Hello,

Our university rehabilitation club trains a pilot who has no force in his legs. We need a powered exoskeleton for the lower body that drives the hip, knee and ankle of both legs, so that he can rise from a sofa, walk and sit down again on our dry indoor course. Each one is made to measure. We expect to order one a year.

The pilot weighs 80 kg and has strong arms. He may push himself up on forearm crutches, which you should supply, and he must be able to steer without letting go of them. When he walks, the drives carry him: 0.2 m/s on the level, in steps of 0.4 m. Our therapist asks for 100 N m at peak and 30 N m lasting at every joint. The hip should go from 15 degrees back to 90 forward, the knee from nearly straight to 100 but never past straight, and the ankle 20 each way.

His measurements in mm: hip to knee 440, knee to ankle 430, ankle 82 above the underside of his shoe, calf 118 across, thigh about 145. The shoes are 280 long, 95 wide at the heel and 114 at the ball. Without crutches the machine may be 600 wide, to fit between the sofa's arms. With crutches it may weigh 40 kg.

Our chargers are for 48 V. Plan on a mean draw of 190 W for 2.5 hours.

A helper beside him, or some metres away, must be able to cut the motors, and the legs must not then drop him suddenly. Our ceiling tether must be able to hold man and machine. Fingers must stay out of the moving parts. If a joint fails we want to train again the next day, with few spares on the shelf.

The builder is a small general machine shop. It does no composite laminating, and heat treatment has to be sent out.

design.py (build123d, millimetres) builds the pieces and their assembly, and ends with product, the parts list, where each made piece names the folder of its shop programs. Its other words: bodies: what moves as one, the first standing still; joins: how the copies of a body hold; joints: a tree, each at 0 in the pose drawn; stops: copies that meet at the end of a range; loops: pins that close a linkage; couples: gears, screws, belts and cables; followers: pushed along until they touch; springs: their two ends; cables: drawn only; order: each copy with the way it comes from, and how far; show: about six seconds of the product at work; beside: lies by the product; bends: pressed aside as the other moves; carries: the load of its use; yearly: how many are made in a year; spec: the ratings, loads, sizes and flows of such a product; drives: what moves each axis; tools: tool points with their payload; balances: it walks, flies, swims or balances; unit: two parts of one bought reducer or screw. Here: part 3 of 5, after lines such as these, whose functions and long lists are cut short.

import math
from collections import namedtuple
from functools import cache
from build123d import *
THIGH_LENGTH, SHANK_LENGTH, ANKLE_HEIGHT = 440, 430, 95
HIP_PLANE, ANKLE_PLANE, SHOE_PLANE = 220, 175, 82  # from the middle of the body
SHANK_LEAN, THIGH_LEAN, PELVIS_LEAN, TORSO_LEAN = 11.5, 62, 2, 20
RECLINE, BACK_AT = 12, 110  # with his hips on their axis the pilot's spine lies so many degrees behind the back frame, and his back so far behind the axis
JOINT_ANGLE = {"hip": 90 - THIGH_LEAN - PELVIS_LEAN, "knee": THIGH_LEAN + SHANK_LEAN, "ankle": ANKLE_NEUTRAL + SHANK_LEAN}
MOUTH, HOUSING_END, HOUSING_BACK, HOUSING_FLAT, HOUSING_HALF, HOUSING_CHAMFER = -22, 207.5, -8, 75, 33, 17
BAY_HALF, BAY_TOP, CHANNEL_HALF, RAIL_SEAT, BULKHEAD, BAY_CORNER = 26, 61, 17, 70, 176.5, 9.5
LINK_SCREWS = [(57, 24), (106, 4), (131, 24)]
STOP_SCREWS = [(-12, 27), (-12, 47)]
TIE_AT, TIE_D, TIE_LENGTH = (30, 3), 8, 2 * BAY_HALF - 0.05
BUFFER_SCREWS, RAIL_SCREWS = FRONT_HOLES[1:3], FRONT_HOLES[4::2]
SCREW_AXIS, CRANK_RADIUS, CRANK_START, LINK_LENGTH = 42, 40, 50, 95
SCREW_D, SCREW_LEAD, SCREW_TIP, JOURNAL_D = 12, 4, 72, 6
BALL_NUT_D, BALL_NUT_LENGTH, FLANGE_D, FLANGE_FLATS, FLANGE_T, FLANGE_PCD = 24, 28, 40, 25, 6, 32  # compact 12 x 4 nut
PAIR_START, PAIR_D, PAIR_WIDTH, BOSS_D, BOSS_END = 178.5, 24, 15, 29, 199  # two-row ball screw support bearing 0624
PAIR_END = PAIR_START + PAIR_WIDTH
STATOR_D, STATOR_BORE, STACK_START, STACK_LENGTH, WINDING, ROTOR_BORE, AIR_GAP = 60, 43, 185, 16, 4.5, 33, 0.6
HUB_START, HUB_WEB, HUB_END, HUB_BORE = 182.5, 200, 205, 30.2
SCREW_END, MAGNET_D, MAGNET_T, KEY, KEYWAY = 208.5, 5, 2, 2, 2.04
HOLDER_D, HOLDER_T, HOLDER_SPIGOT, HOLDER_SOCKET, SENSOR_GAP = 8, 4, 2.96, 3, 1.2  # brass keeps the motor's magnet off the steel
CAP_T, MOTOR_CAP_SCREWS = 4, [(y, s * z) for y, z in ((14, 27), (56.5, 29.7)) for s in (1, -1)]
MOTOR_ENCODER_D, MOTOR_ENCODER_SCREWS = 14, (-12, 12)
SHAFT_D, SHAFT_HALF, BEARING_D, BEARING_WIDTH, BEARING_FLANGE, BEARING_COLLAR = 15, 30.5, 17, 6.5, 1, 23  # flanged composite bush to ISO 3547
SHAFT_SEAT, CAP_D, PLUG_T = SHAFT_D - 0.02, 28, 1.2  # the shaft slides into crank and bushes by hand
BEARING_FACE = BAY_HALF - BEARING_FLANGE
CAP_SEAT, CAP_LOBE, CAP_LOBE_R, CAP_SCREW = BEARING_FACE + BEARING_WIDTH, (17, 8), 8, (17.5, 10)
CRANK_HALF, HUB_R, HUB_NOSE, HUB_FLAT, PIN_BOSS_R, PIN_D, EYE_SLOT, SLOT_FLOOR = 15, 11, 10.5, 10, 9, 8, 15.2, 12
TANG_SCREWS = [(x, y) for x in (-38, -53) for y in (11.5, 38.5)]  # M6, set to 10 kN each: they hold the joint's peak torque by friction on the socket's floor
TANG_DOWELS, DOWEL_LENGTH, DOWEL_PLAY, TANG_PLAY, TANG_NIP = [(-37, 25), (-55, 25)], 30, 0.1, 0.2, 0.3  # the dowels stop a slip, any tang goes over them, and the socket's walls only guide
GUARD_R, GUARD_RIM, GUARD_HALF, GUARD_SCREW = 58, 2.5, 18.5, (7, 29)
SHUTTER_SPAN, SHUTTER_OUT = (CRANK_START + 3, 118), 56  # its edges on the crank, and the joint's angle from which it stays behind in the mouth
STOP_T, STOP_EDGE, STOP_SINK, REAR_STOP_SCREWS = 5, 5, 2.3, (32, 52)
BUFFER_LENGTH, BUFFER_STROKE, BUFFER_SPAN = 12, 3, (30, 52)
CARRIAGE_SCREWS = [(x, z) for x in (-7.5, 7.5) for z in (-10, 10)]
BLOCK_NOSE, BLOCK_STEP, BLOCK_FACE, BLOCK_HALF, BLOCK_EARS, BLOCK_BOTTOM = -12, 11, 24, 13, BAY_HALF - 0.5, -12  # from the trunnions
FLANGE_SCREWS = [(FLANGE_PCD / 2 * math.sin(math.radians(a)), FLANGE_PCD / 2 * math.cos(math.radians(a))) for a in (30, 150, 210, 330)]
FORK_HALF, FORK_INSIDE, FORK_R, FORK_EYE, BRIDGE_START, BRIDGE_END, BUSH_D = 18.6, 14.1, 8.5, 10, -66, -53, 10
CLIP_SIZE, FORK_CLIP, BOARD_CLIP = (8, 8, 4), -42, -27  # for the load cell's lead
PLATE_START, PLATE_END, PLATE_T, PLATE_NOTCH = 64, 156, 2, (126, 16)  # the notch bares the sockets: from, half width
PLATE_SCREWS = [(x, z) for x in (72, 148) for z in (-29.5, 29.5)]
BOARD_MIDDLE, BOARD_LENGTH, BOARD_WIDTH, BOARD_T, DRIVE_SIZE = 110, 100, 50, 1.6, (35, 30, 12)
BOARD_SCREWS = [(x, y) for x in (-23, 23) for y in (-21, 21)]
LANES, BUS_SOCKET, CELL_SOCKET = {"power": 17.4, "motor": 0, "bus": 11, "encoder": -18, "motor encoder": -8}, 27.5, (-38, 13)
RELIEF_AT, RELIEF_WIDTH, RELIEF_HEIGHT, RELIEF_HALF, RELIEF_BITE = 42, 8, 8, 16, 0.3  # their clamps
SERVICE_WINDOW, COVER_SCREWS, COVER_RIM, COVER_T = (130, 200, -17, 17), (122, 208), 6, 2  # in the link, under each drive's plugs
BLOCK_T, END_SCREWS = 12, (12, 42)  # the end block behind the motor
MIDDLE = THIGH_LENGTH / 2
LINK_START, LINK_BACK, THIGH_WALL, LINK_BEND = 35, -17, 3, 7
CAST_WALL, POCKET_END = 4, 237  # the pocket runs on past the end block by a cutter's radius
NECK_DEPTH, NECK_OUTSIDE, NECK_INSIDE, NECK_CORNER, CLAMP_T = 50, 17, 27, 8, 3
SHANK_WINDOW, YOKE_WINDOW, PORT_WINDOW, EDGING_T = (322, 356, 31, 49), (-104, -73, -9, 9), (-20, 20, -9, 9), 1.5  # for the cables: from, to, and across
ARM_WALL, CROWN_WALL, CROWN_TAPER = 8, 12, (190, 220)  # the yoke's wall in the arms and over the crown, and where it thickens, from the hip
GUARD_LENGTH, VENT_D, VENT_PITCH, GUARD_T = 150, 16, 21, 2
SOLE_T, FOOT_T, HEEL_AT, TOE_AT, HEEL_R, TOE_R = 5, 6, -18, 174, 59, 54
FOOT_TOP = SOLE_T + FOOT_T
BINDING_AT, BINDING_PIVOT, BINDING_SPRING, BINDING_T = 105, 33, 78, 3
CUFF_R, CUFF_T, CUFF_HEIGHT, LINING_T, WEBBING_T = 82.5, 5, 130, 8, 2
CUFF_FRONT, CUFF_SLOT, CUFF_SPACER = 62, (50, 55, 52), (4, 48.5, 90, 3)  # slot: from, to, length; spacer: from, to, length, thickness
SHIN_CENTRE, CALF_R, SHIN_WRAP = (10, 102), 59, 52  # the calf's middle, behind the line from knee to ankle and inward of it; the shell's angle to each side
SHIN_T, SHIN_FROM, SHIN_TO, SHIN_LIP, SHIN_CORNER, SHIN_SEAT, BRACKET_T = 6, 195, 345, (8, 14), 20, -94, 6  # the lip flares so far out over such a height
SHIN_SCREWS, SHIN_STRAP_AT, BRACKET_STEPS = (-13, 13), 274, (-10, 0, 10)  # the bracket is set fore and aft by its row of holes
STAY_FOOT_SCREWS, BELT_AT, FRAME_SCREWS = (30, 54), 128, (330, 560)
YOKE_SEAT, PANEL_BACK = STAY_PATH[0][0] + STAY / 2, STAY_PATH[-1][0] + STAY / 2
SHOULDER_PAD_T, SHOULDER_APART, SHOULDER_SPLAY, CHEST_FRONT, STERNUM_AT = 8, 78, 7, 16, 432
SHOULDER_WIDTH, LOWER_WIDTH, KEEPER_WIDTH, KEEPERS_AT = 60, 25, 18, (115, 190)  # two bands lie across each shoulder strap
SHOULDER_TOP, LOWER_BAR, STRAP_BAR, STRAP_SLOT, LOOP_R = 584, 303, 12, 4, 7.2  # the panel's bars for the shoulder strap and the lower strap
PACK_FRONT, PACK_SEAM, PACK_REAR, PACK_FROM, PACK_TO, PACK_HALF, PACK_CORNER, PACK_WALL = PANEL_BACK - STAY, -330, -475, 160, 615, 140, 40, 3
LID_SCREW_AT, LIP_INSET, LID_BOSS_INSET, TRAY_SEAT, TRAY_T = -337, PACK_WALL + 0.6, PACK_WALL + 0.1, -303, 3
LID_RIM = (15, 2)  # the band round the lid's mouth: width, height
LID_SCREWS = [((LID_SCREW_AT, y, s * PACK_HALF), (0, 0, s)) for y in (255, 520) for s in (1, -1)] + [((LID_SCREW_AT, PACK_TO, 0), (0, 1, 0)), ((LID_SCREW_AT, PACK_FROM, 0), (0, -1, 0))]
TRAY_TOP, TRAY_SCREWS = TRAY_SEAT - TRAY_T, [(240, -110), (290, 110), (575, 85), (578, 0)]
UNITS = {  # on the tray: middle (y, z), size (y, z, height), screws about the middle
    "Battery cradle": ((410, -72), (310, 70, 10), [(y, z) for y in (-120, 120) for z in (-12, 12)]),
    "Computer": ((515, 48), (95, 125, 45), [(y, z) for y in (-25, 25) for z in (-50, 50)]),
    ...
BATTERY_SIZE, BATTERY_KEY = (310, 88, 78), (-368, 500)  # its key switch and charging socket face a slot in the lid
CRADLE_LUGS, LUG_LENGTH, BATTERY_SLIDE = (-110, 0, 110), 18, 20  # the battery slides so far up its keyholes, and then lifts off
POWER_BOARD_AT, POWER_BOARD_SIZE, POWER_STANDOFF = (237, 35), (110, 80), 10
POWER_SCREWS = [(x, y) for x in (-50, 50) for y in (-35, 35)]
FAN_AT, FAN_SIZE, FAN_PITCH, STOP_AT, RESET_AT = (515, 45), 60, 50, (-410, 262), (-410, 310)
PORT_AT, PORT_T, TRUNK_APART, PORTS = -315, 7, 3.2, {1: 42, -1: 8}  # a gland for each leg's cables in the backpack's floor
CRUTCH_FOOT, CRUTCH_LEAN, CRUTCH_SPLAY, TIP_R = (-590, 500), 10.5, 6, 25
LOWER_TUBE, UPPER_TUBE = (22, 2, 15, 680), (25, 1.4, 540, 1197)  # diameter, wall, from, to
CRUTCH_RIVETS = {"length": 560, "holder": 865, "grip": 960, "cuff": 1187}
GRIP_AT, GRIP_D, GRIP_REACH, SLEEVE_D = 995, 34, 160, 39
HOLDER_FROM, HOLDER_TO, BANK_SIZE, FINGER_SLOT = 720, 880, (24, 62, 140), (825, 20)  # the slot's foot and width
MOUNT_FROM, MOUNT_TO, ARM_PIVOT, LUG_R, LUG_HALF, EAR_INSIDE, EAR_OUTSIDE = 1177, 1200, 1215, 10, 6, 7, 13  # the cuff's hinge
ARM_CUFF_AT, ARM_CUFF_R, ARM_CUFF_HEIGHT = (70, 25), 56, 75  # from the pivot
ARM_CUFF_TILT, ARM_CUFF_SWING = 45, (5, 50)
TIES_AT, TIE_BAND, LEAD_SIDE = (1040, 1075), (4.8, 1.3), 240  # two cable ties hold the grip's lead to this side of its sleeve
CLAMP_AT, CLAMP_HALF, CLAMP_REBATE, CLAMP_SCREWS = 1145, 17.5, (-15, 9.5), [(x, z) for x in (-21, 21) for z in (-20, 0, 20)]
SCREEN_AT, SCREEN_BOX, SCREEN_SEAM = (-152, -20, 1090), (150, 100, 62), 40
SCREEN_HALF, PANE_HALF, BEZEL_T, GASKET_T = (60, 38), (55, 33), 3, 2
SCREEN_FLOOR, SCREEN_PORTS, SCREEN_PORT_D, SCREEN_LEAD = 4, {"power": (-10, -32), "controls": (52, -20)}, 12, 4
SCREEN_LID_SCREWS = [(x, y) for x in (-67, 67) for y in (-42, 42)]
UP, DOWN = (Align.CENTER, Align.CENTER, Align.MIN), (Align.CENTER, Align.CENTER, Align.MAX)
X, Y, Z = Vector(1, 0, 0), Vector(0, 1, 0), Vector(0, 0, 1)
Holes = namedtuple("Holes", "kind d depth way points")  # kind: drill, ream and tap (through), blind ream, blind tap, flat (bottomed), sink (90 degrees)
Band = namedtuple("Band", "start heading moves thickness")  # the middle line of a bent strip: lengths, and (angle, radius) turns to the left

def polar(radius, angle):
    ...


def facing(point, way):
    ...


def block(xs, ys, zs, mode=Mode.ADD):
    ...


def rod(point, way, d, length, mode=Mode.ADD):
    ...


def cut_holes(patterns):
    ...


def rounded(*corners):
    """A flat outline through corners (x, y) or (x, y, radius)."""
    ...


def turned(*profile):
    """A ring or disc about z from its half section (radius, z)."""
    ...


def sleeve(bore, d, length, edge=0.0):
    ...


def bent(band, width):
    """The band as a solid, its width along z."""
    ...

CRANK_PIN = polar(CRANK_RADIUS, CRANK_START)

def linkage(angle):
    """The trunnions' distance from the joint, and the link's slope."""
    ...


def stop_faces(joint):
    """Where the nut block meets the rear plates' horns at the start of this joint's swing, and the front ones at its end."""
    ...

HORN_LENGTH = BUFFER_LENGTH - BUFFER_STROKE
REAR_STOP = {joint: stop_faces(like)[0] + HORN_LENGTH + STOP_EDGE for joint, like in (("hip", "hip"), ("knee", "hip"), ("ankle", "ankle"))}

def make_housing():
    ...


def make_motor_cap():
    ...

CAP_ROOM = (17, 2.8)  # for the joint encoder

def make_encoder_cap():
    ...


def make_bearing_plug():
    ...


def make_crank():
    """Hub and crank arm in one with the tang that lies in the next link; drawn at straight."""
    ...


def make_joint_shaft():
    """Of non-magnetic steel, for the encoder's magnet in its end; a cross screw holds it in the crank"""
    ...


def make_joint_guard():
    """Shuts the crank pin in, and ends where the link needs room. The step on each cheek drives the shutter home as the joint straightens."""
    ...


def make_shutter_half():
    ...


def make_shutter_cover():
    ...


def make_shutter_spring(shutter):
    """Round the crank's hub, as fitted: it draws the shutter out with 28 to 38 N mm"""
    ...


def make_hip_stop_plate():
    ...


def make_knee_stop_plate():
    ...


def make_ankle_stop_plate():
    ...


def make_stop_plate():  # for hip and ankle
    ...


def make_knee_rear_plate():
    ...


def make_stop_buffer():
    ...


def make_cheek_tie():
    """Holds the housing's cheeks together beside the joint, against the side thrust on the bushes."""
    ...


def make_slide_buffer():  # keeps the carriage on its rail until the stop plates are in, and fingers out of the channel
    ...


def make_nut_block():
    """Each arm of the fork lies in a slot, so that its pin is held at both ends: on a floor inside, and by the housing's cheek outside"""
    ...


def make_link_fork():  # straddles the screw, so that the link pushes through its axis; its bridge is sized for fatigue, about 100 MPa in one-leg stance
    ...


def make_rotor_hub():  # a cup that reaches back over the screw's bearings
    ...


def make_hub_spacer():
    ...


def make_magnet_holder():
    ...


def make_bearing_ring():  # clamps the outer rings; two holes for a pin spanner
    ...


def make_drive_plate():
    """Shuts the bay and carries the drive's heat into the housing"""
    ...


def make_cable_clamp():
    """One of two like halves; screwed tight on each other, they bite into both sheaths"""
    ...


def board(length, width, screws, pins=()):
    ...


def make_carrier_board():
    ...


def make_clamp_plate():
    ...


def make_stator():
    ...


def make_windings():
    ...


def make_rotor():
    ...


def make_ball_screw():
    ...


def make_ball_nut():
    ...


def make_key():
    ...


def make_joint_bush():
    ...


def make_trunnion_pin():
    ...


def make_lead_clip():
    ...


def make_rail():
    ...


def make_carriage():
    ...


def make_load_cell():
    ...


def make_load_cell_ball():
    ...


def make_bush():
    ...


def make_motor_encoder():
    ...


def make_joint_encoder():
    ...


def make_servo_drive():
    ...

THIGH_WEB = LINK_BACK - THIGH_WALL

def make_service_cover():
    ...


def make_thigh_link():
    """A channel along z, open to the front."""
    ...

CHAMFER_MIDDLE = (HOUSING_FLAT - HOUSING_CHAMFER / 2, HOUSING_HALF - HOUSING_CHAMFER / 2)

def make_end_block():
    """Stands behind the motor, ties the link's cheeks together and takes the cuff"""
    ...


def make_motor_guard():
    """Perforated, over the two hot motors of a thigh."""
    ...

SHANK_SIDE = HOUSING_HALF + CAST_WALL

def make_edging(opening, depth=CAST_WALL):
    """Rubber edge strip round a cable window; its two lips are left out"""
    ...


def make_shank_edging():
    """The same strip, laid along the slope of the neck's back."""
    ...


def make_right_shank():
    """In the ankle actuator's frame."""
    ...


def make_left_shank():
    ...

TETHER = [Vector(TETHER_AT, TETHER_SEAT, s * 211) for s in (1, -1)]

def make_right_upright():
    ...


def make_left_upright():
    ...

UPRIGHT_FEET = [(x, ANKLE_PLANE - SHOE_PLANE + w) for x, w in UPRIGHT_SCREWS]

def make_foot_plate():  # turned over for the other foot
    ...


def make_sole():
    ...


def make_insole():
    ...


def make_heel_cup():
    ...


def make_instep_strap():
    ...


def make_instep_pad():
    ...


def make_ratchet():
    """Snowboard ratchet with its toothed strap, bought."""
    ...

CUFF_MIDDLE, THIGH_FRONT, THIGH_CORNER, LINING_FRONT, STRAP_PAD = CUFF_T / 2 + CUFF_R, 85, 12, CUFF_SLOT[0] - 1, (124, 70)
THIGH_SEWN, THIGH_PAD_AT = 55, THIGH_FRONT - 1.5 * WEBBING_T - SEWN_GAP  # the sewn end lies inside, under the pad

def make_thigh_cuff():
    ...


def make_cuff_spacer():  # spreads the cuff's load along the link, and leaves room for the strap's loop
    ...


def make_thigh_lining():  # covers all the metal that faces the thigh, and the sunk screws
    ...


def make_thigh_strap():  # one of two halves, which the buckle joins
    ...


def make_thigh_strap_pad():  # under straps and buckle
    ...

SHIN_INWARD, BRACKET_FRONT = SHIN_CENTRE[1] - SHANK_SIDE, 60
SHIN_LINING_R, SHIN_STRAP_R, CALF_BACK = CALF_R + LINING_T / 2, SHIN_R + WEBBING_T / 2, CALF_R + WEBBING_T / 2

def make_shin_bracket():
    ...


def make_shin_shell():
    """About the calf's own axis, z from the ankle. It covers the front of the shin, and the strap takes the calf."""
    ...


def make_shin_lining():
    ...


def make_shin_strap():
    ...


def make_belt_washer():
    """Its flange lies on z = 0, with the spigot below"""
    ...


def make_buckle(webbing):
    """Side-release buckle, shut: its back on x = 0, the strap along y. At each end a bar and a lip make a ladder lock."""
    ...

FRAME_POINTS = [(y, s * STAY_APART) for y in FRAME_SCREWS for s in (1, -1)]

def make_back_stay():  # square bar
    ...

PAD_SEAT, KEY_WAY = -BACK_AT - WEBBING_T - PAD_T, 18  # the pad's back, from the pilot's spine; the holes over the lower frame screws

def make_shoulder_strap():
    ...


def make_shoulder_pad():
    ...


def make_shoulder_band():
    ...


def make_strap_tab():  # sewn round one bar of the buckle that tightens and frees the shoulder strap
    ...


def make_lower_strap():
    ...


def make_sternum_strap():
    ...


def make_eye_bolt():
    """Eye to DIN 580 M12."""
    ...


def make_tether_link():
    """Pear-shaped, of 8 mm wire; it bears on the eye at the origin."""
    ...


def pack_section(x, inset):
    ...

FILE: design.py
def make_pack_base():
    with BuildPart() as base:
        loft([pack_section(PACK_SEAM, 0), pack_section(PACK_FRONT - 10, 0), pack_section(PACK_FRONT, 10)], ruled=True)
        extrude(pack_section(PACK_SEAM, LIP_INSET), 14, dir=-X)
        loft([pack_section(x, inset) for x, inset in ((PACK_SEAM - 15, LIP_INSET + PACK_WALL), (PACK_SEAM + 2, LIP_INSET + PACK_WALL), (PACK_SEAM + 6, PACK_WALL),
                                                      (PACK_FRONT - 11, PACK_WALL), (PACK_FRONT - PACK_WALL, 11))], ruled=True, mode=Mode.SUBTRACT)
        for point, way in LID_SCREWS:  # the bosses stand proud of the lip, for the lid to bear on
            rod(Vector(point) - Vector(way) * LID_BOSS_INSET, -Vector(way), 12, 11.5)
            cut_holes([Holes("drill", 5, 10, -Vector(way), [Vector(point) - Vector(way) * LID_BOSS_INSET])])
        for y, z in FRAME_POINTS + TRAY_SCREWS:
            rod((PACK_FRONT - 1, y, z), -X, 14, PACK_FRONT - 1 - TRAY_SEAT)
        for z in PORTS.values():
            rod((PORT_AT, PACK_FROM, z), Y, 28, PORT_T)
        cut_holes([Holes("drill", 6, 11, -X, [(PACK_FRONT, y, z) for y, z in FRAME_POINTS]), Holes("drill", 5, 10, X, [(TRAY_SEAT, y, z) for y, z in TRAY_SCREWS]),
                   Holes("drill", 20.5, PORT_T, Y, [(PORT_AT, PACK_FROM, z) for z in PORTS.values()])])
    return base.part


FAN_POINTS = [(FAN_AT[0] + a * FAN_PITCH / 2, FAN_AT[1] + b * FAN_PITCH / 2) for a in (1, -1) for b in (1, -1)]


def make_pack_lid():
    edge = 22
    with BuildPart() as lid:
        loft([pack_section(PACK_SEAM, 0), pack_section(PACK_REAR + edge, 0), pack_section(PACK_REAR, edge)], ruled=True)
        extrude(pack_section(PACK_SEAM, -LID_RIM[1]), LID_RIM[0], dir=-X)
        loft([pack_section(PACK_SEAM + 1, PACK_WALL), pack_section(PACK_REAR + edge + 1, PACK_WALL), pack_section(PACK_REAR + PACK_WALL, edge + 1)], ruled=True, mode=Mode.SUBTRACT)
        with BuildSketch(Plane.YZ.offset(PACK_REAR)):  # air leaves at the fan and comes in low down
            for k in range(-3, 4):
                with Locations((FAN_AT[0] + 7 * k, FAN_AT[1])):
                    SlotOverall(2 * round(math.sqrt(27 ** 2 - (7 * k) ** 2)), 4, rotation=90)
            with Locations((235, 0)):
                with GridLocations(8, 70, 5, 2):
                    SlotOverall(60, 4, rotation=90)
        extrude(amount=PACK_WALL, mode=Mode.SUBTRACT)
        with BuildSketch(Plane.XY.offset(-PACK_HALF)):
            with Locations(BATTERY_KEY):
                SlotOverall(60, 26, rotation=90)
        extrude(amount=PACK_WALL, mode=Mode.SUBTRACT)
        cut_holes([*[Holes("drill", 4.8, PACK_WALL + LID_RIM[1], -Vector(way), [Vector(point) + Vector(way) * LID_RIM[1]]) for point, way in LID_SCREWS], Holes("drill", 4.5, PACK_WALL, X, [(PACK_REAR, y, z) for y, z in FAN_POINTS]),
                   Holes("drill", 22.3, PACK_WALL, Z, [(*at, -PACK_HALF) for at in (STOP_AT, RESET_AT)])])
    return lid.part


def unit_screws(name):
    (y, z), _, screws = UNITS[name]
    return [(y + a, z + b) for a, b in screws]


POWER_POINTS = [(POWER_BOARD_AT[0] + b, POWER_BOARD_AT[1] + a) for a, b in POWER_SCREWS]
TRAY_STANDOFFS = [Holes("drill", 4.2, TRAY_T, Z, [(y, z, 0) for y, z in POWER_POINTS])]


def make_tray():  # flat, x up the spine
    with BuildPart() as tray:
        extrude(rounded((186, -90, 5), (216, -120, 5), (560, -120, 5), (590, -90, 5), (590, 90, 5), (560, 120, 5), (216, 120, 5), (186, 90, 5)), TRAY_T)
        with BuildSketch():
            for place, size in (((410, -72), (200, 60)), ((237, 35), (50, 76)), ((515, 48), (64, 70))):
                with Locations(place):
                    RectangleRounded(*size, 10)
        extrude(amount=TRAY_T, mode=Mode.SUBTRACT)
        cut_holes([Holes("drill", 4.5, TRAY_T, Z, [(y, z, 0) for y, z in TRAY_SCREWS + [p for name in UNITS for p in unit_screws(name)]]), *TRAY_STANDOFFS])
    return tray.part


def make_power_board():
    return board(*POWER_BOARD_SIZE, POWER_SCREWS)


def cradle_lugs(slide=0):
    """The battery's keyholes slide on to these, and its lock holds it there. With slide: the keyholes."""
    with BuildPart(mode=Mode.PRIVATE) as lugs:
        for x in CRADLE_LUGS:
            span = (x - LUG_LENGTH / 2, x + LUG_LENGTH / 2)
            block(span, (-18, 18), (-4, 0))
            block(span, (-24, 24), (-8, -4))
            if slide:
                block((span[0] - slide, span[0]), (-24, 24), (-8, 0))
    return lugs.part


def make_unit(name):
    """A bought unit on the tray, tapped M4 from below"""
    _, (length, width, height), screws = UNITS[name]
    with BuildPart() as unit:
        Box(length, width, 8 if name == "Contactor" else height, align=DOWN)
        fillet(unit.edges().filter_by(Axis.Z), 3)
        if name == "Contactor":
            Cylinder(20, height - 10, align=DOWN)
            with Locations((0, -10, 0), (0, 10, 0)):
                Cylinder(3, height, align=DOWN)
        if name == "Battery cradle":
            add(Pos(0, 0, -height) * cradle_lugs())
        if name in ("Computer", "Converter"):  # cooling fins
            with Locations((0, 0, -height)):
                with GridLocations(1, 8, 1, int(width // 8) - 1):
                    Box(length, 5, height / 3, align=UP, mode=Mode.SUBTRACT)
        cut_holes([Holes("drill", 4, 7, -Z, [(a, b, 0) for a, b in screws])])
    return unit.part


def make_battery():
    with BuildPart() as battery:
        Box(*BATTERY_SIZE, align=DOWN)
        fillet(battery.edges().filter_by(Axis.X), 9)
        add(cradle_lugs(BATTERY_SLIDE), mode=Mode.SUBTRACT)
        (middle, _), (_, _, lift), _ = UNITS["Battery cradle"]
        for along, d in ((14, 16), (-14, 12)):  # key barrel and charging socket
            rod((BATTERY_KEY[1] - middle + along, -BATTERY_SIZE[1] / 2, BATTERY_KEY[0] - TRAY_TOP + lift), -Y, d, 4)
    return battery.part


def make_cable_gland():
    """M20 x 1.5 to EN 62444, with a long thread."""
    with BuildPart() as gland:
        add(turned((6.5, -15), (9.4, -15), (10, -14.4), (10, 0), (11, 0), (11, 26, 4), (6.5, 26)))
        for low, height in ((0, 5), (9, 10)):
            add(Pos(0, 0, low) * nut(20, 24, height))
    return gland.part


def make_fan():
    with BuildPart() as fan:
        with BuildSketch():
            RectangleRounded(FAN_SIZE, FAN_SIZE, 4)
            Circle(28.5, mode=Mode.SUBTRACT)
            Circle(14.5)
            with PolarLocations(21.5, 7):
                Rectangle(16, 2)
            with GridLocations(FAN_PITCH, FAN_PITCH, 2, 2):
                Circle(2.15, mode=Mode.SUBTRACT)
        extrude(amount=15)
    return fan.part


def make_stop_button():
    with BuildPart() as button:
        add(turned((0, -13), (11, -13), (11, 0), (14.75, 0), (14.75, 11), (9, 11), (9, 20), (20, 24), (20, 36, 4), (0, 39)))
        block((-10, 10), (-4, 4), (-47, -13))
    return button.part


def make_reset_button():
    with BuildPart() as button:
        add(turned((0, -13), (11, -13), (11, 0), (14.75, 0), (14.75, 11), (12, 11), (12, 9), (0, 9)))
        block((-10, 10), (-4, 4), (-47, -13))
    return button.part


# ================================================================ crutches
def tube_holes(d, rivets):
    return [Holes("drill", 5.1, d, Y, [(0, -d / 2, z) for z in rivets])]


def crutch_tube(tube, rivets):
    d, wall, low, high = tube
    with BuildPart() as shaft:
        rod((0, 0, low), Z, d, high - low)
        rod((0, 0, low), Z, d - 2 * wall, high - low, Mode.SUBTRACT)
        cut_holes(tube_holes(d, rivets))
    return shaft.part


LOWER_HOLES = [CRUTCH_RIVETS["length"]]
SLEEVE_BORE, SLEEVE_FLAT = UPPER_TUBE[0] + 0.3, 17


def make_lower_tube():
    return crutch_tube(LOWER_TUBE, LOWER_HOLES)


def make_upper_tube():
    return crutch_tube(UPPER_TUBE, CRUTCH_RIVETS.values())


def make_crutch_tip():
    with BuildPart() as tip:
        Sphere(TIP_R)
        add(turned((0, 0), (TIP_R - 1, 0), (17, 28), (15, 55), (0, 55)))
        rod((0, 0, LOWER_TUBE[2]), Z, LOWER_TUBE[0] - 0.4, 50, Mode.SUBTRACT)
    return tip.part


def cut_for_shaft(rivet_at, top):
    """The bore for the upper tube, and the rivet's hole with its two seats."""
    rod((0, 0, top), -Z, SLEEVE_BORE, 400, Mode.SUBTRACT)
    cut_holes([Holes("drill", 5.1, 80, Y, [(0, -40, rivet_at)]), *[Holes("flat", 12, 30, s * Y, [(0, s * SLEEVE_FLAT, rivet_at)]) for s in (1, -1)]])


GRIP_WAY = polar(1, CRUTCH_LEAN).X * X + polar(1, CRUTCH_LEAN).Y * Z
GRIP_TIP = Vector(0, 0, GRIP_AT) + GRIP_WAY * GRIP_REACH
TRIGGER_WAY, LEAD_AT, LEAD_WAY = GRIP_WAY.cross(-Y), Vector(0, 0, GRIP_AT) + GRIP_WAY * 48, (-GRIP_WAY - Y).normalized()
TRIGGER_AT = GRIP_TIP - GRIP_WAY * 35 + TRIGGER_WAY * (GRIP_D / 2 - 2)


def grip(controls):
    r = GRIP_D / 2
    with BuildPart() as handle:
        rod((0, 0, GRIP_AT - 60), Z, SLEEVE_D, 150)
        with Locations(facing((0, 0, GRIP_AT), GRIP_WAY)):
            add(turned((0, 0), (r, 0), (r - 1, 40, 60), (r + 1, 85, 200), (r - 1, GRIP_REACH - 25, 30), (r + 2, GRIP_REACH, 4), (0, GRIP_REACH)))
        cut_for_shaft(CRUTCH_RIVETS["grip"], GRIP_AT + 100)
        if controls:  # seats of joystick and trigger, and the way for their lead
            cut_holes([Holes("flat", 20, 18, -GRIP_WAY, [GRIP_TIP]), Holes("drill", 8, GRIP_REACH - 44, -GRIP_WAY, [GRIP_TIP]), Holes("flat", 12, 12, -TRIGGER_WAY, [TRIGGER_AT]),
                       Holes("flat", 17, 10, TRIGGER_WAY, [TRIGGER_AT]), Holes("drill", 7, 32, LEAD_WAY, [LEAD_AT])])
    return handle.part


def make_control_grip():
    return grip(True)


def make_plain_grip():
    return grip(False)


def make_joystick():
    with BuildPart() as stick:
        add(turned((0, -17), (9.95, -17), (9.95, 0), (12, 0), (12, 2), (4, 5), (3, 11), (8, 12), (8, 16, 2), (0, 16)))
    return stick.part


def make_trigger():
    with BuildPart() as button:
        add(turned((0, -10), (5.95, -10), (5.95, 0), (7.5, 0), (7.5, 2), (5, 2), (5, 6, 1.5), (0, 6)))
    return button.part


def make_cuff_mount():
    """Caps the tube; the arm cuff swings on its lug, and stops on its top."""
    with BuildPart() as mount:
        rod((0, 0, MOUNT_FROM), Z, SLEEVE_D, MOUNT_TO - MOUNT_FROM)
        with BuildSketch(Plane.XZ):
            add(rounded((-LUG_R, MOUNT_TO), (LUG_R, MOUNT_TO), (LUG_R, ARM_PIVOT), (-LUG_R, ARM_PIVOT)))
            with Locations((0, ARM_PIVOT)):
                Circle(LUG_R)
        extrude(amount=LUG_HALF, both=True)
        rod((0, -EAR_INSIDE, ARM_PIVOT), Y, 2 * LUG_R - 4, 2 * EAR_INSIDE)  # friction faces
        cut_holes([Holes("drill", 5.3, 2 * EAR_INSIDE, Y, [(0, -EAR_INSIDE, ARM_PIVOT)])])
        cut_for_shaft(CRUTCH_RIVETS["cuff"], UPPER_TUBE[3])
    return mount.part

def make_arm_cuff():
    """Open ring for the forearm, about its pivot. Its two ears have a flat for each end of the swing."""
    r, h, lift = ARM_CUFF_R, ARM_CUFF_HEIGHT / 2, ARM_PIVOT - MOUNT_TO
    low, high = ARM_CUFF_SWING
    toe, heel = polar(lift, -90 - low) + polar(17, -low), polar(lift, -90 - high) + polar(13, 180 - high)
    corner = polar(lift / math.cos(math.radians(high - low) / 2), -90 - (low + high) / 2)
    ear = rounded((corner.X, corner.Y, 20), (toe.X, toe.Y, 2), (24, -8), (24, 32), (14, 32), (heel.X, heel.Y, 3))
    with BuildPart() as cuff:
        for s in (1, -1):
            extrude(Plane.XZ.offset(-s * EAR_INSIDE) * ear, EAR_OUTSIDE - EAR_INSIDE, dir=s * Y)
        with Locations((ARM_CUFF_AT[0], 0, ARM_CUFF_AT[1])):
            add(turned((0, -h), (r - 3, -h, 2), (r + 2, 0, 150), (r - 3, h, 2), (0, h)))
            add(turned((0, -h - 1), (r - 7, -h - 1), (r - 2, 0, 150), (r - 7, h + 1), (0, h + 1)), mode=Mode.SUBTRACT)
            block((20, 2 * r), (-16, 16), (-2 * h, 2 * h), Mode.SUBTRACT)
        cut_holes([Holes("drill", d, EAR_OUTSIDE, s * Y, [(0, 0, 0)]) for d, s in ((5.3, -1), (6, 1))])
    return cuff.part


def make_cable_tie():
    """Pulled tight round the grip's sleeve and the lead, which lies toward +x."""
    width, thickness = TIE_BAND
    large, small, apart = (SLEEVE_D + thickness) / 2, (SCREEN_LEAD + thickness) / 2, (SLEEVE_D + SCREEN_LEAD) / 2
    wrap = math.degrees(math.acos((large - small) / apart))
    span = polar(apart, wrap).Y
    with BuildPart() as tie:
        add(bent(Band((0, large), 180, [(270 - wrap, large), span, (2 * wrap, small), span, (85 - wrap, large)], thickness), width))
        block((-4, 4), (SLEEVE_D / 2, SLEEVE_D / 2 + 5.6), (-4, 4))
        block((-thickness / 2, thickness / 2), (large, large + 20), (-width / 2, width / 2))
    return tie.part


BANK_AT = -SLEEVE_D / 2 - 1.5 - BANK_SIZE[0] / 2  # it is drawn out past the grip's sleeve


def make_battery_holder():
    with BuildPart() as holder:
        with BuildSketch(Plane.XY.offset(HOLDER_FROM)):
            Circle(SLEEVE_D / 2)
            with Locations((BANK_AT, 0)):
                RectangleRounded(BANK_SIZE[0] + 7, BANK_SIZE[1] + 7, 8)
        extrude(amount=HOLDER_TO - HOLDER_FROM)
        with BuildSketch(Plane.XY.offset(HOLDER_FROM + 4)):
            with Locations((BANK_AT, 0)):
                RectangleRounded(BANK_SIZE[0] + 0.6, BANK_SIZE[1] + 0.6, 5)
        extrude(amount=HOLDER_TO - HOLDER_FROM, mode=Mode.SUBTRACT)
        cut_holes([Holes("drill", 14, 80, Y, [(BANK_AT, -40, HOLDER_FROM + 35 + 45 * k) for k in range(2)])])
        with BuildSketch(Plane.XZ):  # finger and thumb reach the power bank here
            with Locations((BANK_AT, HOLDER_TO)):
                SlotOverall(2 * (HOLDER_TO - FINGER_SLOT[0]), FINGER_SLOT[1], rotation=90)
        extrude(amount=BANK_SIZE[1], both=True, mode=Mode.SUBTRACT)
        cut_for_shaft(CRUTCH_RIVETS["holder"], HOLDER_TO)
        back, top = BANK_AT - BANK_SIZE[0] / 2, HOLDER_FROM + 4 + BANK_SIZE[2] + 0.4
        for s in (1, -1):  # a tongue, whose barb keeps the power bank in
            block((back - 5, back), (s * 7, s * 8.5), (top - 35, HOLDER_TO), Mode.SUBTRACT)
        extrude(Plane.XZ * rounded((back - 1, top), (back + 0.8, top), (back + 0.8, top + 1), (back - 0.3, top + 5), (back - 1, top + 5)), 7, both=True)
    return holder.part


def make_power_bank():
    with BuildPart() as bank:
        Box(*BANK_SIZE, align=UP)
        fillet(bank.edges().filter_by(Axis.Z), 5)
    return bank.part


SCREEN_PLACE = Location(SCREEN_AT, (0, -CRUTCH_LEAN, 0))


CLAMP_HOLES = [Holes("drill", d, depth, -Y, [(x, CLAMP_HALF, CLAMP_AT + z) for x, z in CLAMP_SCREWS]) for d, depth in ((4.5, 2 * CLAMP_HALF), (5, 8))]


def make_screen_clamp():
    """A slit collar; its three rear screws hold the screen box's arm in a rebate."""
    with BuildPart() as clamp:
        extrude(Plane.XZ * rounded(*[(x, CLAMP_AT + z, 7) for x, z in ((-29, -30), (29, -30), (29, 30), (-29, 30))]), CLAMP_HALF, both=True)
        rod((0, 0, CLAMP_AT - 40), Z, UPPER_TUBE[0] + 0.2, 80, Mode.SUBTRACT)
        block((0, 30), (-0.75, 0.75), (CLAMP_AT - 40, CLAMP_AT + 40), Mode.SUBTRACT)
        block((-30, CLAMP_REBATE[0]), (CLAMP_REBATE[1], 20), (CLAMP_AT - 40, CLAMP_AT + 40), Mode.SUBTRACT)
        cut_holes(CLAMP_HOLES)
    return clamp.part


def screen_shell(low, high, inset):
    length, width = SCREEN_BOX[0] / 2 - inset, SCREEN_BOX[1] / 2 - inset
    with BuildPart(mode=Mode.PRIVATE) as shell:
        extrude(Plane.XY.offset(low) * rounded(*[(a * length, b * width, 12 - inset) for a, b in ((-1, -1), (1, -1), (1, 1), (-1, 1))]), high - low)
    return shell.part


def make_screen_base():
    """The lower half of the screen box, with its arm."""
    with BuildPart() as base:
        with Locations(SCREEN_PLACE):
            add(screen_shell(0, SCREEN_SEAM, 0))
        chamfer(base.faces().sort_by(Axis.Z)[0].edges(), 5)
        lug = CLAMP_REBATE[0] - 0.3
        extrude(Plane.XZ.offset(-CLAMP_REBATE[1]) * rounded(*[(x, CLAMP_AT + z, r) for x, z, r in ((-90, -36, 0), (lug, -26, 4), (lug, 26, 4), (-28, 26, 4), (-36, -2, 10), (-90, -14, 0))]), CLAMP_HALF - CLAMP_REBATE[1], dir=Y)
        cut_holes(CLAMP_HOLES)
        with Locations(SCREEN_PLACE):
            add(screen_shell(SCREEN_FLOOR, SCREEN_BOX[2], 3.5), mode=Mode.SUBTRACT)
            for x, y in SCREEN_LID_SCREWS:
                rod((x, y, 3), Z, 11, SCREEN_SEAM - 3)
            cut_holes([Holes("drill", 2.3, 12, -Z, [(x, y, SCREEN_SEAM) for x, y in SCREEN_LID_SCREWS]), Holes("drill", SCREEN_PORT_D, SCREEN_FLOOR, Z, [(x, y, 0) for x, y in SCREEN_PORTS.values()])])
    return base.part


def make_lead_grommet():
    """Slit, so that it closes round a lead with plugs; the hole squeezes it on to the sheath."""
    bore, neck = SCREEN_LEAD / 2, SCREEN_PORT_D / 2 + 0.15
    return turned((bore, -8), (bore + 1.2, -8), (bore + 2.5, -2), (neck + 2, -2), (neck + 2, 0), (neck, 0), (neck, SCREEN_FLOOR), (neck + 0.6, SCREEN_FLOOR), (neck - 1, SCREEN_FLOOR + 3), (bore, SCREEN_FLOOR + 3))


GLASS_AT = SCREEN_BOX[2] - BEZEL_T - GASKET_T
SCREEN_BACK = GLASS_AT - 8


def screen_frame(half, grow=0):
    return rounded(*[(a * (half[0] + grow), b * (half[1] + grow), 2 + grow) for a, b in ((-1, -1), (1, -1), (1, 1), (-1, 1))])


def make_screen_gasket():  # self-adhesive on both sides
    with BuildPart() as gasket:
        extrude(screen_frame(SCREEN_HALF), GASKET_T)
        extrude(screen_frame(PANE_HALF), GASKET_T, mode=Mode.SUBTRACT)
    return gasket.part


def make_screen_lid():
    with BuildPart() as lid:
        add(screen_shell(SCREEN_SEAM, SCREEN_BOX[2], 0))
        fillet(lid.faces().sort_by(Axis.Z)[-1].edges(), 6)
        extrude(Plane.XY.offset(SCREEN_SEAM) * screen_frame(SCREEN_HALF, 1), SCREEN_BOX[2] - SCREEN_SEAM - BEZEL_T, mode=Mode.SUBTRACT)
        extrude(Plane.XY * screen_frame(PANE_HALF), SCREEN_BOX[2], mode=Mode.SUBTRACT)
        cut_holes([Holes("drill", 3.2, 30, Z, [(x, y, SCREEN_SEAM) for x, y in SCREEN_LID_SCREWS]), Holes("flat", 6.5, 30, Z, [(x, y, SCREEN_SEAM + 4) for x, y in SCREEN_LID_SCREWS])])
    return lid.part


def make_screen_unit():
    """Single-board computer under a five-inch screen, whose rim is taped into the lid."""
    with BuildPart() as unit:
        extrude(Plane.XY.offset(SCREEN_BACK) * screen_frame(SCREEN_HALF), GLASS_AT - SCREEN_BACK)
        block((-42, 42), (-28, 28), (SCREEN_BACK - 21, SCREEN_BACK))
    return unit.part


# ================================================================ standard parts
SOCKET = {3: 2, 4: 2.5, 5: 3, 6: 4}


def screw_with_head(d, length, head, socket, top):
    with BuildPart() as screw:
        add(turned((0, -length), (0.38 * d, -length), (d / 2, 0.12 * d - length), *head, (0, top)))
        with BuildSketch(Plane.XY.offset(top)):
            RegularPolygon(socket / 2, 6, major_radius=False)
        extrude(amount=-0.4 * d, mode=Mode.SUBTRACT)
    return screw.part


@cache
def button_screw(d, length):
    """ISO 7380."""
    r, h = {3: 2.85, 4: 3.8, 5: 4.75, 6: 5.25}[d], 0.55 * d
    return screw_with_head(d, length, [(d / 2, 0), (r, 0), (r, 0.2 * h), (0.8 * r, 0.68 * h), (0.42 * r, h)], SOCKET[d], h)


@cache
def cap_screw(d, length):
    """ISO 4762."""
    r = {3: 2.75, 4: 3.5, 5: 4.25, 6: 5}[d]
    return screw_with_head(d, length, [(d / 2, 0), (r, 0), (r, d)], {3: 2.5, 4: 3, 5: 4, 6: 5}[d], d)


@cache
def sunk_screw(d, length):
    """ISO 10642."""
    return screw_with_head(d, length, [(d / 2, -0.62 * d), (1.12 * d, 0)], SOCKET[d], 0)


@cache
def nut(d, flats, height):
    with BuildPart() as hexagon:
        with BuildSketch():
            RegularPolygon(flats / 2, 6, major_radius=False)
            Circle(d / 2, mode=Mode.SUBTRACT)
        extrude(amount=height)
    return hexagon.part


def insert(d, length):
    return turned((d / 2, 0), (d / 2 + 0.5, 0), (d / 2 + 0.5, -length), (d / 2, -length))


def rivet(d, grip_length):
    head = [(d / 2, 0), (0.875 * d, 0), (0.7 * d, 0.38 * d), (0, 0.6 * d)]
    return turned(*head, *[(r, -grip_length - z) for r, z in head[::-1]])


def tapping_screw(d, length):
    return turned((0, -length), (d / 2, 0.8 * d - length), (d / 2, 0), (0.96 * d, 0), (0.96 * d, 0.8 * d, 0.4 * d), (0, 0.8 * d))


# ================================================================ places
RIGHT, LEFT = 1, -1
SIDES = {RIGHT: "right", LEFT: "left"}


def leaning(angle):
    """A direction in the side view, so many degrees forward of straight up."""
    return Vector(math.sin(math.radians(angle)), 0, math.cos(math.radians(angle)))


def side_frame(origin, x_lean, y_lean):
    return Plane(origin, x_dir=leaning(x_lean), z_dir=leaning(x_lean).cross(leaning(y_lean))).location


def frame(origin, x_dir, z_dir):
    return Plane(origin, x_dir=x_dir, z_dir=z_dir).location


def point_in(place, point):
    return [round(v, 3) for v in (place * Pos(Vector(point))).position]


def way_in(place, way):
    return [round(v, 6) for v in ((place * Pos(Vector(way))).position - place.position).normalized()]


ANKLE = Vector(0, 0, ANKLE_HEIGHT)
KNEE = ANKLE + leaning(SHANK_LEAN) * SHANK_LENGTH
HIP = KNEE + leaning(-THIGH_LEAN) * THIGH_LENGTH
PELVIS, TORSO = side_frame(HIP, 90 + PELVIS_LEAN, PELVIS_LEAN), side_frame(HIP, 90 + TORSO_LEAN, TORSO_LEAN)


class Actuator:

    def __init__(self, side, joint):
        centre, plane, x_lean, y_lean, holder, output = {
            "hip": (HIP, HIP_PLANE, 180 - THIGH_LEAN, 90 - THIGH_LEAN, "thigh", None),
            "knee": (KNEE, HIP_PLANE, -THIGH_LEAN, 90 - THIGH_LEAN, "thigh", "shank"),
            "ankle": (ANKLE, ANKLE_PLANE, SHANK_LEAN, SHANK_LEAN - 90, "shank", "foot")}[joint]
        self.side, self.joint, self.name, self.angle = side, joint, f"{SIDES[side]} {joint}", JOINT_ANGLE[joint]
        self.body, self.output = f"{SIDES[side]} {holder}", f"{SIDES[side]} {output}" if output else "pelvis"
        self.outward = -side if joint == "knee" else side
        self.housing = side_frame(centre - Y * side * plane, x_lean, y_lean)
        self.crank = self.housing * Rot(0, 0, self.angle)
        self.shutter_angle = min(self.angle, SHUTTER_OUT)
        self.shutter = self.housing * Rot(0, 0, self.shutter_angle)
        self.reach, slope = linkage(self.angle)
        self.slide = self.housing * Pos(self.reach, SCREW_AXIS)
        self.link = self.slide * Rot(0, 0, slope)
        self.motor = self.housing * facing((0, SCREW_AXIS, 0), X)
        self.plate = self.housing * frame((BOARD_MIDDLE, HOUSING_BACK, 0), X, -Y)
        self.board = self.plate * Pos(0, 0, -DRIVE_SIZE[2] - BOARD_T)
        self.web = self.housing * frame((0, LINK_BACK - CAST_WALL if joint == "ankle" else THIGH_WEB, 0), X, -Y)
        self.hand = -1 if joint == "hip" else 1  # the side of the clamp on which the power cable runs
        self.relief = self.housing * Pos(MIDDLE if joint == "ankle" else RELIEF_AT, LINK_BACK + RELIEF_HEIGHT) * Rot(0, 90 - 90 * self.hand, 0)


ACTUATORS = [Actuator(side, joint) for side in SIDES for joint in JOINT_ANGLE]
HIPS, KNEES, ANKLES = ACTUATORS[0::3], ACTUATORS[1::3], ACTUATORS[2::3]
BOTH = (1, -1)
ACROSS_LINK = frame((MIDDLE, 0, 0), Y, X)
CUFFED, IN_THIGHS, BELOW_HIPS = HIPS + ANKLES, [a for a in ACTUATORS if a not in ANKLES], KNEES + ANKLES
CUFF_HALVES = [Location(), Pos(0, 2 * CUFF_MIDDLE) * Rot(180, 0, 0)]


def link_side(a):
    return SHANK_SIDE if a.joint == "ankle" else HOUSING_HALF + THIGH_WALL


def cuff_frame(a):
    return a.housing * frame((MIDDLE, 0, -a.side * link_side(a)), Y, -a.side * X)


def thigh_frame(a):
    return cuff_frame(a) * Pos(0, CUFF_SPACER[3])


def shin_frame(a):
    return a.housing * frame((0, SHIN_CENTRE[0], -a.side * SHIN_CENTRE[1]), Y, X)


def shoe(side):
    return Pos(0, -side * SHOE_PLANE)


def foot_layer(side, low, thickness):
    """A flat piece of the left foot, turned over for the right."""
    return shoe(side) * (Pos(0, 0, low) if side == LEFT else Pos(0, 0, low + thickness) * Rot(180, 0, 0))


def binding_frame(side):
    return shoe(side) * frame((BINDING_AT, 0, 0), -side * Y, -side * X)


def shoulder_frame(side):
    return TORSO * Pos(0, SHOULDER_TOP, side * SHOULDER_APART) * Rot(-side * SHOULDER_SPLAY, 0, 0) * Pos(0, -SHOULDER_TOP)


def crutch_frame(side):
    up = (leaning(CRUTCH_LEAN) + Y * side * math.tan(math.radians(CRUTCH_SPLAY))).normalized()
    return frame((CRUTCH_FOOT[0], -side * CRUTCH_FOOT[1], TIP_R), X - up * up.X, up)


def hook_frame(side):
    return PELVIS * frame(TETHER[side < 0] + Y * 40.5, X, Y)


BELT, PANEL, TRAY = TORSO * frame((0, BELT_AT, 0), X, -Y), TORSO * frame((PANEL_BACK, 0, 0), Y, X), TORSO * frame((TRAY_TOP, 0, 0), Y, X)
PAD = TORSO * Rot(0, 0, RECLINE) * frame((PAD_SEAT, 0, 0), Y, X)
POWER_BOARD = TRAY * frame((*POWER_BOARD_AT, -POWER_STANDOFF), Y, -Z)
BUTTONS = [TORSO * facing((*at, -PACK_HALF), -Z) for at in (STOP_AT, RESET_AT)]
CRUTCH = {side: crutch_frame(side) for side in SIDES}
ARM_CUFF = {side: place * Location((0, 0, ARM_PIVOT), (0, -ARM_CUFF_TILT, 0)) for side, place in CRUTCH.items()}
SCREEN = CRUTCH[RIGHT] * SCREEN_PLACE
SLEEVE_RIVETS = [(side, CRUTCH_RIVETS[name]) for side in SIDES for name in ("grip", "cuff")] + [(RIGHT, CRUTCH_RIVETS["holder"])]


def each(place, piece, *spots, actuators=ACTUATORS):
    """Copies of a piece on the named frame of each actuator."""
    return [getattr(a, place) * spot * piece for a in actuators for spot in spots or [Location()]]


if __name__ == "__main__":
    m3x8, m3_sunk, m4x8, m4x10, m5x10, m5x30 = button_screw(3, 8), sunk_screw(3, 8), button_screw(4, 8), button_screw(4, 10), button_screw(5, 10), button_screw(5, 30)
    washer, m4_nut, m5_nut, m4_insert, magnet = sleeve(5.3, 15, 1), nut(4, 7, 5), nut(5, 8, 6.2), insert(4, 8), sleeve(0, MAGNET_D, MAGNET_T)
    bearing_places = [facing((0, 0, s * BEARING_FACE), s * Z) for s in BOTH]
    rear_plate, knee_plate, stop_buffer, stop_levels, lead_clip = make_stop_plate(), make_knee_rear_plate(), make_stop_buffer(), (BAY_HALF - STOP_T, -BAY_HALF), make_lead_clip()
    long_dowel = sleeve(0, PIN_D, DOWEL_LENGTH, 0.4)
    belt_washer, large_buckle, arm_edging, port_edging, shank_edging = make_belt_washer(), make_buckle(50), make_edging(YOKE_WINDOW, ARM_WALL), make_edging(PORT_WINDOW, CROWN_WALL), make_shank_edging()
    clamp_plate, end_block, shoulder_strap, lower_strap, sternum_strap = make_clamp_plate(), make_end_block(), make_shoulder_strap(), make_lower_strap(), make_sternum_strap()
    foot_plate, sole, heel_cup, instep_strap, instep_pad, ratchet = make_foot_plate(), make_sole(), make_heel_cup(), make_instep_strap(), make_instep_pad(), make_ratchet()
    thigh_cuff, cuff_spacer, thigh_lining, thigh_strap, strap_pad = make_thigh_cuff(), make_cuff_spacer(), make_thigh_lining(), make_thigh_strap(), make_thigh_strap_pad()
    insole, shoulder_band, strap_tab, side_buckle, cuff_mount, cable_tie = make_insole(), make_shoulder_band(), make_strap_tab(), make_buckle(LOWER_WIDTH), make_cuff_mount(), make_cable_tie()
    shin_bracket, shin_shell, shin_lining, shin_strap, shin_buckle = make_shin_bracket(), make_shin_shell(), make_shin_lining(), make_shin_strap(), make_buckle(38)
    shoulder_pad, back_stay, eye_bolt, tether_link = make_shoulder_pad(), make_back_stay(), make_eye_bolt(), make_tether_link()
    lower_tube, upper_tube, crutch_tip, arm_cuff = make_lower_tube(), make_upper_tube(), make_crutch_tip(), make_arm_cuff()
    assembly = Compound(children=[
        *each("housing", make_housing()),  # Actuator housing
        *each("motor", make_stator(), Pos(0, 0, STACK_START)),  # Motor stator
        *each("motor", make_windings(), Pos(0, 0, STACK_START)),  # Motor windings
        *each("motor", make_rotor(), Pos(0, 0, STACK_START - 1)),  # Motor rotor
        *each("motor", make_rotor_hub()),  # Rotor hub
        *each("motor", make_key()),  # Rotor key
        *each("motor", make_hub_spacer(), Pos(0, 0, PAIR_END)),  # Hub spacer
        *each("motor", nut(JOURNAL_D, 10, 3.2), Pos(0, 0, HUB_END)),  # Rotor lock nut
        *each("motor", make_ball_screw()),  # Ball screw
        *each("slide", make_ball_nut(), Pos(BLOCK_FACE, 0)),  # Ball nut
        *each("motor", sleeve(JOURNAL_D, 14, PAIR_WIDTH), Pos(0, 0, PAIR_START)),  # Screw bearing inner rings
        *each("motor", sleeve(14.4, PAIR_D, PAIR_WIDTH, 0.3), Pos(0, 0, PAIR_START)),  # Screw bearing outer rings
        *each("motor", make_bearing_ring()),  # Bearing ring
        *each("motor", make_magnet_holder(), Pos(0, 0, SCREW_END)),  # Magnet holder
        *each("motor", magnet, Pos(0, 0, SCREW_END + HOLDER_T - MAGNET_T)),  # Motor encoder magnet
        *each("housing", make_motor_cap()),  # Motor cap
        *each("housing", m3x8, *[facing((HOUSING_END + CAP_T, y, z), X) for y, z in MOTOR_CAP_SCREWS]),  # Motor cap screw
        *each("housing", make_motor_encoder(), frame((HOUSING_END + CAP_T, SCREW_AXIS, 0), Y, X)),  # Motor encoder
        *each("housing", button_screw(3, 6), *[facing((HOUSING_END + CAP_T + BOARD_T, SCREW_AXIS, z), X) for z in MOTOR_ENCODER_SCREWS]),  # Motor encoder screw
        *each("housing", make_rail()),  # Guide rail
        *each("housing", m3x8, *[facing((x, HOUSING_FLAT - 2, 0), Y) for x in RAIL_SCREWS]),  # Rail screw
        *each("housing", make_slide_buffer()),  # Slide buffer
        *each("housing", button_screw(3, 10), *[facing((x, HOUSING_FLAT - 2, 0), Y) for x in BUFFER_SCREWS]),  # Buffer screw
        *each("slide", make_carriage(), Pos(0, -SCREW_AXIS)),  # Guide carriage
        *each("slide", make_nut_block()),  # Nut block
        *each("slide", cap_screw(3, 30), *[facing((x, BLOCK_BOTTOM, z), -Y) for x, z in CARRIAGE_SCREWS]),  # Carriage screw
        *each("slide", cap_screw(3, 12), *[facing((BLOCK_FACE + FLANGE_T, y, z), X) for y, z in FLANGE_SCREWS]),  # Ball nut screw
        *each("slide", make_trunnion_pin(), *[facing((0, 0, s * BLOCK_EARS), -s * Z) for s in BOTH]),  # Trunnion pin
        *each("link", make_link_fork()),  # Link fork
        *each("link", make_bush(), *[facing((0, 0, s * FORK_INSIDE), s * Z) for s in BOTH]),  # Fork bush
        *each("link", make_load_cell(), Pos(-LINK_LENGTH, 0)),  # Load cell
        *each("link", nut(8, 13, 4), frame((BRIDGE_START, 0, 0), Y, -X)),  # Load cell jam nut
        *[place * lead_clip for a in ACTUATORS for place in (a.link * frame((FORK_CLIP, 0, FORK_INSIDE), Y, -Z), a.board * frame((BOARD_CLIP, CELL_SOCKET[1], 0), X, -Z))],  # Lead clip
        *each("crank", make_load_cell_ball(), Pos(CRANK_PIN)),  # Load cell ball
        *each("crank", sleeve(0, PIN_D, 2 * CRANK_HALF, 0.4), Pos(CRANK_PIN - Z * CRANK_HALF)),  # Crank pin
        *each("crank", make_crank()),  # Crank
        *each("crank", make_joint_guard()),  # Joint guard
        *each("crank", sunk_screw(3, 10), *[facing((*GUARD_SCREW, s * GUARD_HALF), s * Z) for s in BOTH]),  # Joint guard screw
        *each("shutter", make_shutter_half()),  # Shutter half
        *each("shutter", make_shutter_cover()),  # Shutter cover
        *each("housing", make_shutter_spring(HIPS[0].shutter_angle), actuators=HIPS),  # Hip shutter spring
        *each("housing", make_shutter_spring(SHUTTER_OUT), actuators=BELOW_HIPS),  # Shutter spring
        *each("crank", make_joint_shaft(), Rot(180, 0, 0)),  # Joint shaft
        *each("crank", m4x10, facing((0, -HUB_FLAT, 0), -Y)),  # Shaft screw
        *each("housing", make_cheek_tie(), Pos(TIE_AT)),  # Cheek tie
        *each("housing", button_screw(4, 16), *[facing((*TIE_AT, s * HOUSING_HALF), s * Z) for s in BOTH]),  # Cheek tie screw
        *each("crank", magnet, Pos(0, 0, -SHAFT_HALF)),  # Joint encoder magnet
        *each("housing", make_joint_bush(), *bearing_places),  # Joint bush
        *each("housing", make_joint_encoder(), facing((0, 0, -CAP_SEAT - CAP_ROOM[1]), Z)),  # Joint encoder
        *each("housing", make_encoder_cap()),  # Encoder cap
        *each("housing", m3_sunk, facing((*CAP_SCREW, -CAP_SEAT - CAP_T), -Z)),  # Encoder cap screw
        *each("housing", make_bearing_plug(), Pos(0, 0, HOUSING_HALF - PLUG_T)),  # Bearing plug
        *each("housing", make_hip_stop_plate(), *[Pos(0, 0, z) for z in stop_levels], actuators=HIPS),  # Hip stop plate
        *each("housing", make_knee_stop_plate(), *[Pos(0, 0, z) for z in stop_levels], actuators=KNEES),  # Knee stop plate
        *each("housing", make_ankle_stop_plate(), *[Pos(0, 0, z) for z in stop_levels], actuators=ANKLES),  # Ankle stop plate
        *[a.housing * Pos(REAR_STOP[a.joint], 0, z) * rear_plate for a in CUFFED for z in stop_levels],  # Stop plate
        *[a.housing * Pos(REAR_STOP[a.joint], 0, z) * knee_plate for a in KNEES for z in stop_levels],  # Knee rear plate
        *[a.housing * Pos(x, 0, z) * stop_buffer for a in ACTUATORS for x in (stop_faces(a.joint)[0] - BUFFER_STROKE, stop_faces(a.joint)[1] - HORN_LENGTH) for z in stop_levels],  # Stop buffer
        *each("housing", m4x10, *[facing((x, y, s * (HOUSING_HALF - 2)), s * Z) for s in BOTH for x, y in STOP_SCREWS]),  # Stop plate screw
        *[a.housing * facing((REAR_STOP[a.joint], y, s * (HOUSING_HALF - STOP_SINK)), s * Z) * m4x10 for a in ACTUATORS for s in BOTH for y in REAR_STOP_SCREWS],  # Far stop screw
        *each("plate", make_drive_plate()),  # Drive plate
        *each("housing", m3x8, *[facing((x, HOUSING_BACK - PLATE_T, z), -Y) for x, z in PLATE_SCREWS]),  # Drive plate screw
        *each("plate", sleeve(3, 4.2, DRIVE_SIZE[2] + PLATE_T), *[facing((x, y, PLATE_T), -Z) for x, y in BOARD_SCREWS]),  # Carrier standoff
        *each("board", make_carrier_board()),  # Carrier board
        *each("board", make_servo_drive(), Pos(0, 0, BOARD_T)),  # Servo drive
        *each("board", m3x8, *[facing((x, y, 0), -Z) for x, y in BOARD_SCREWS]),  # Carrier screw
        *each("relief", make_cable_clamp(), Location(), Rot(0, 0, 180)),  # Cable clamp
        *each("relief", button_screw(4, 25), facing((0, -RELIEF_HEIGHT - THIGH_WALL, 0), -Y), actuators=IN_THIGHS),  # Thigh cable screw
        *each("relief", m4_nut, facing((0, RELIEF_HEIGHT, 0), Y), actuators=IN_THIGHS),  # Thigh cable nut
        *each("relief", button_screw(4, 20), facing((0, RELIEF_HEIGHT, 0), Y), actuators=ANKLES),  # Shank cable screw
        *each("web", make_service_cover()),  # Service cover
        *each("web", button_screw(3, 6), *[Pos(x, 0, COVER_T) for x in COVER_SCREWS]),  # Service cover screw
        *[a.crank * Pos(0, 0, a.outward * (CRANK_HALF + CLAMP_T / 2) - CLAMP_T / 2) * clamp_plate for a in ACTUATORS],  # Clamp plate
        *[a.crank * facing((x, y, a.outward * (CRANK_HALF + CLAMP_T)), a.outward * Z) * button_screw(6, 45) for a in ACTUATORS for x, y in TANG_SCREWS],  # Clamp screw
        *[a.crank * facing((x, y, -a.outward * NECK_INSIDE), a.outward * Z) * long_dowel for a in ACTUATORS for x, y in TANG_DOWELS],  # Tang dowel
        *[a.housing * facing((x, y, s * link_side(a)), s * Z) * washer for a in ACTUATORS for s in BOTH for x, y in LINK_SCREWS],  # Link washer
        *[a.housing * facing((x, y, s * (link_side(a) + 1)), s * Z) * m5x10 for a in ACTUATORS for s in BOTH for x, y in LINK_SCREWS],  # Link screw
        *[a.housing * ACROSS_LINK * Pos(0, 0, -BLOCK_T / 2) * end_block for a in CUFFED],  # End block
        *[a.housing * facing((MIDDLE, y, a.side * SHANK_SIDE), a.side * Z) * washer for a in ANKLES for y in END_SCREWS],  # End block washer
        *[a.housing * facing((MIDDLE, y, a.side * (link_side(a) + (a in ANKLES))), a.side * Z) * button_screw(5, 16) for a in CUFFED for y in END_SCREWS],  # End block screw
        *each("housing", make_thigh_link(), ACROSS_LINK, actuators=HIPS),  # Thigh link
        *each("housing", make_motor_guard(), Pos(MIDDLE, 0), actuators=HIPS),  # Motor guard

        *each("housing", m4x8, *[facing(Vector(MIDDLE, CHAMFER_MIDDLE[0], s * CHAMFER_MIDDLE[1]) + Vector(0, 1, s).normalized() * GUARD_T, (0, 1, s)) for s in BOTH], actuators=HIPS),  # Motor guard screw
        *[cuff_frame(a) * frame((0, 0, 0), X, Y) * cuff_spacer for a in HIPS],  # Cuff spacer
        *[thigh_frame(a) * thigh_cuff for a in HIPS],  # Thigh cuff
        *[thigh_frame(a) * facing((x, CUFF_T, 0), Y) * sunk_screw(5, 20) for a in HIPS for x in END_SCREWS],  # Thigh cuff screw
        *[thigh_frame(a) * thigh_lining for a in HIPS],  # Thigh lining
        *[thigh_frame(a) * half * thigh_strap for a in HIPS for half in CUFF_HALVES],  # Thigh strap
        *[thigh_frame(a) * frame((THIGH_PAD_AT, CUFF_MIDDLE, 0), Y, -X) * strap_pad for a in HIPS],  # Thigh strap pad
        *[thigh_frame(a) * Pos(THIGH_FRONT + WEBBING_T / 2, CUFF_MIDDLE) * large_buckle for a in HIPS],  # Thigh buckle
        *[cuff_frame(a) * facing((x, BRACKET_T, 0), Y) * button_screw(5, 16) for a in ANKLES for x in END_SCREWS],  # Cuff screw
        ANKLES[0].housing * make_right_shank(),  # Right shank-1
        ANKLES[1].housing * make_left_shank(),  # Left shank-1
        *[a.housing * Pos(0, 0, a.side * sum(SHANK_WINDOW[2:]) / 2) * shank_edging for a in ANKLES],  # Shank edging
        *[cuff_frame(a) * shin_bracket for a in ANKLES],  # Shin bracket
        *[shin_frame(a) * shin_shell for a in ANKLES],  # Shin shell
        *[cuff_frame(a) * facing((SHIN_SEAT, SHIN_INWARD, z), -X) * m4_insert for a in ANKLES for z in SHIN_SCREWS],  # Shin insert
        *[cuff_frame(a) * facing((SHIN_SEAT - BRACKET_T, SHIN_INWARD, z), -X) * button_screw(4, 12) for a in ANKLES for z in SHIN_SCREWS],  # Shin screw
        *[shin_frame(a) * Pos(0, 0, (SHIN_FROM + SHIN_TO) / 2) * shin_lining for a in ANKLES],  # Shin lining
        *[shin_frame(a) * Pos(0, 0, SHIN_STRAP_AT) * shin_strap for a in ANKLES],  # Shin strap
        *[shin_frame(a) * Pos(CALF_BACK + WEBBING_T / 2, 0, SHIN_STRAP_AT) * shin_buckle for a in ANKLES],  # Shin buckle
        ANKLES[0].crank * make_right_upright(),  # Right foot upright-1
        ANKLES[1].crank * make_left_upright(),  # Left foot upright-1
        *[foot_layer(side, SOLE_T, FOOT_T) * foot_plate for side in SIDES],  # Foot plate
        *[foot_layer(side, 0, SOLE_T) * sole for side in SIDES],  # Sole
        *[shoe(side) * Pos(0, 0, FOOT_TOP) * insole for side in SIDES],  # Insole
        *[shoe(side) * facing((x, -side * y, SOLE_T), -Z) * button_screw(6, 16) for side in SIDES for x, y in UPRIGHT_FEET],  # Upright screw
        *[shoe(side) * heel_cup for side in SIDES],  # Heel cup
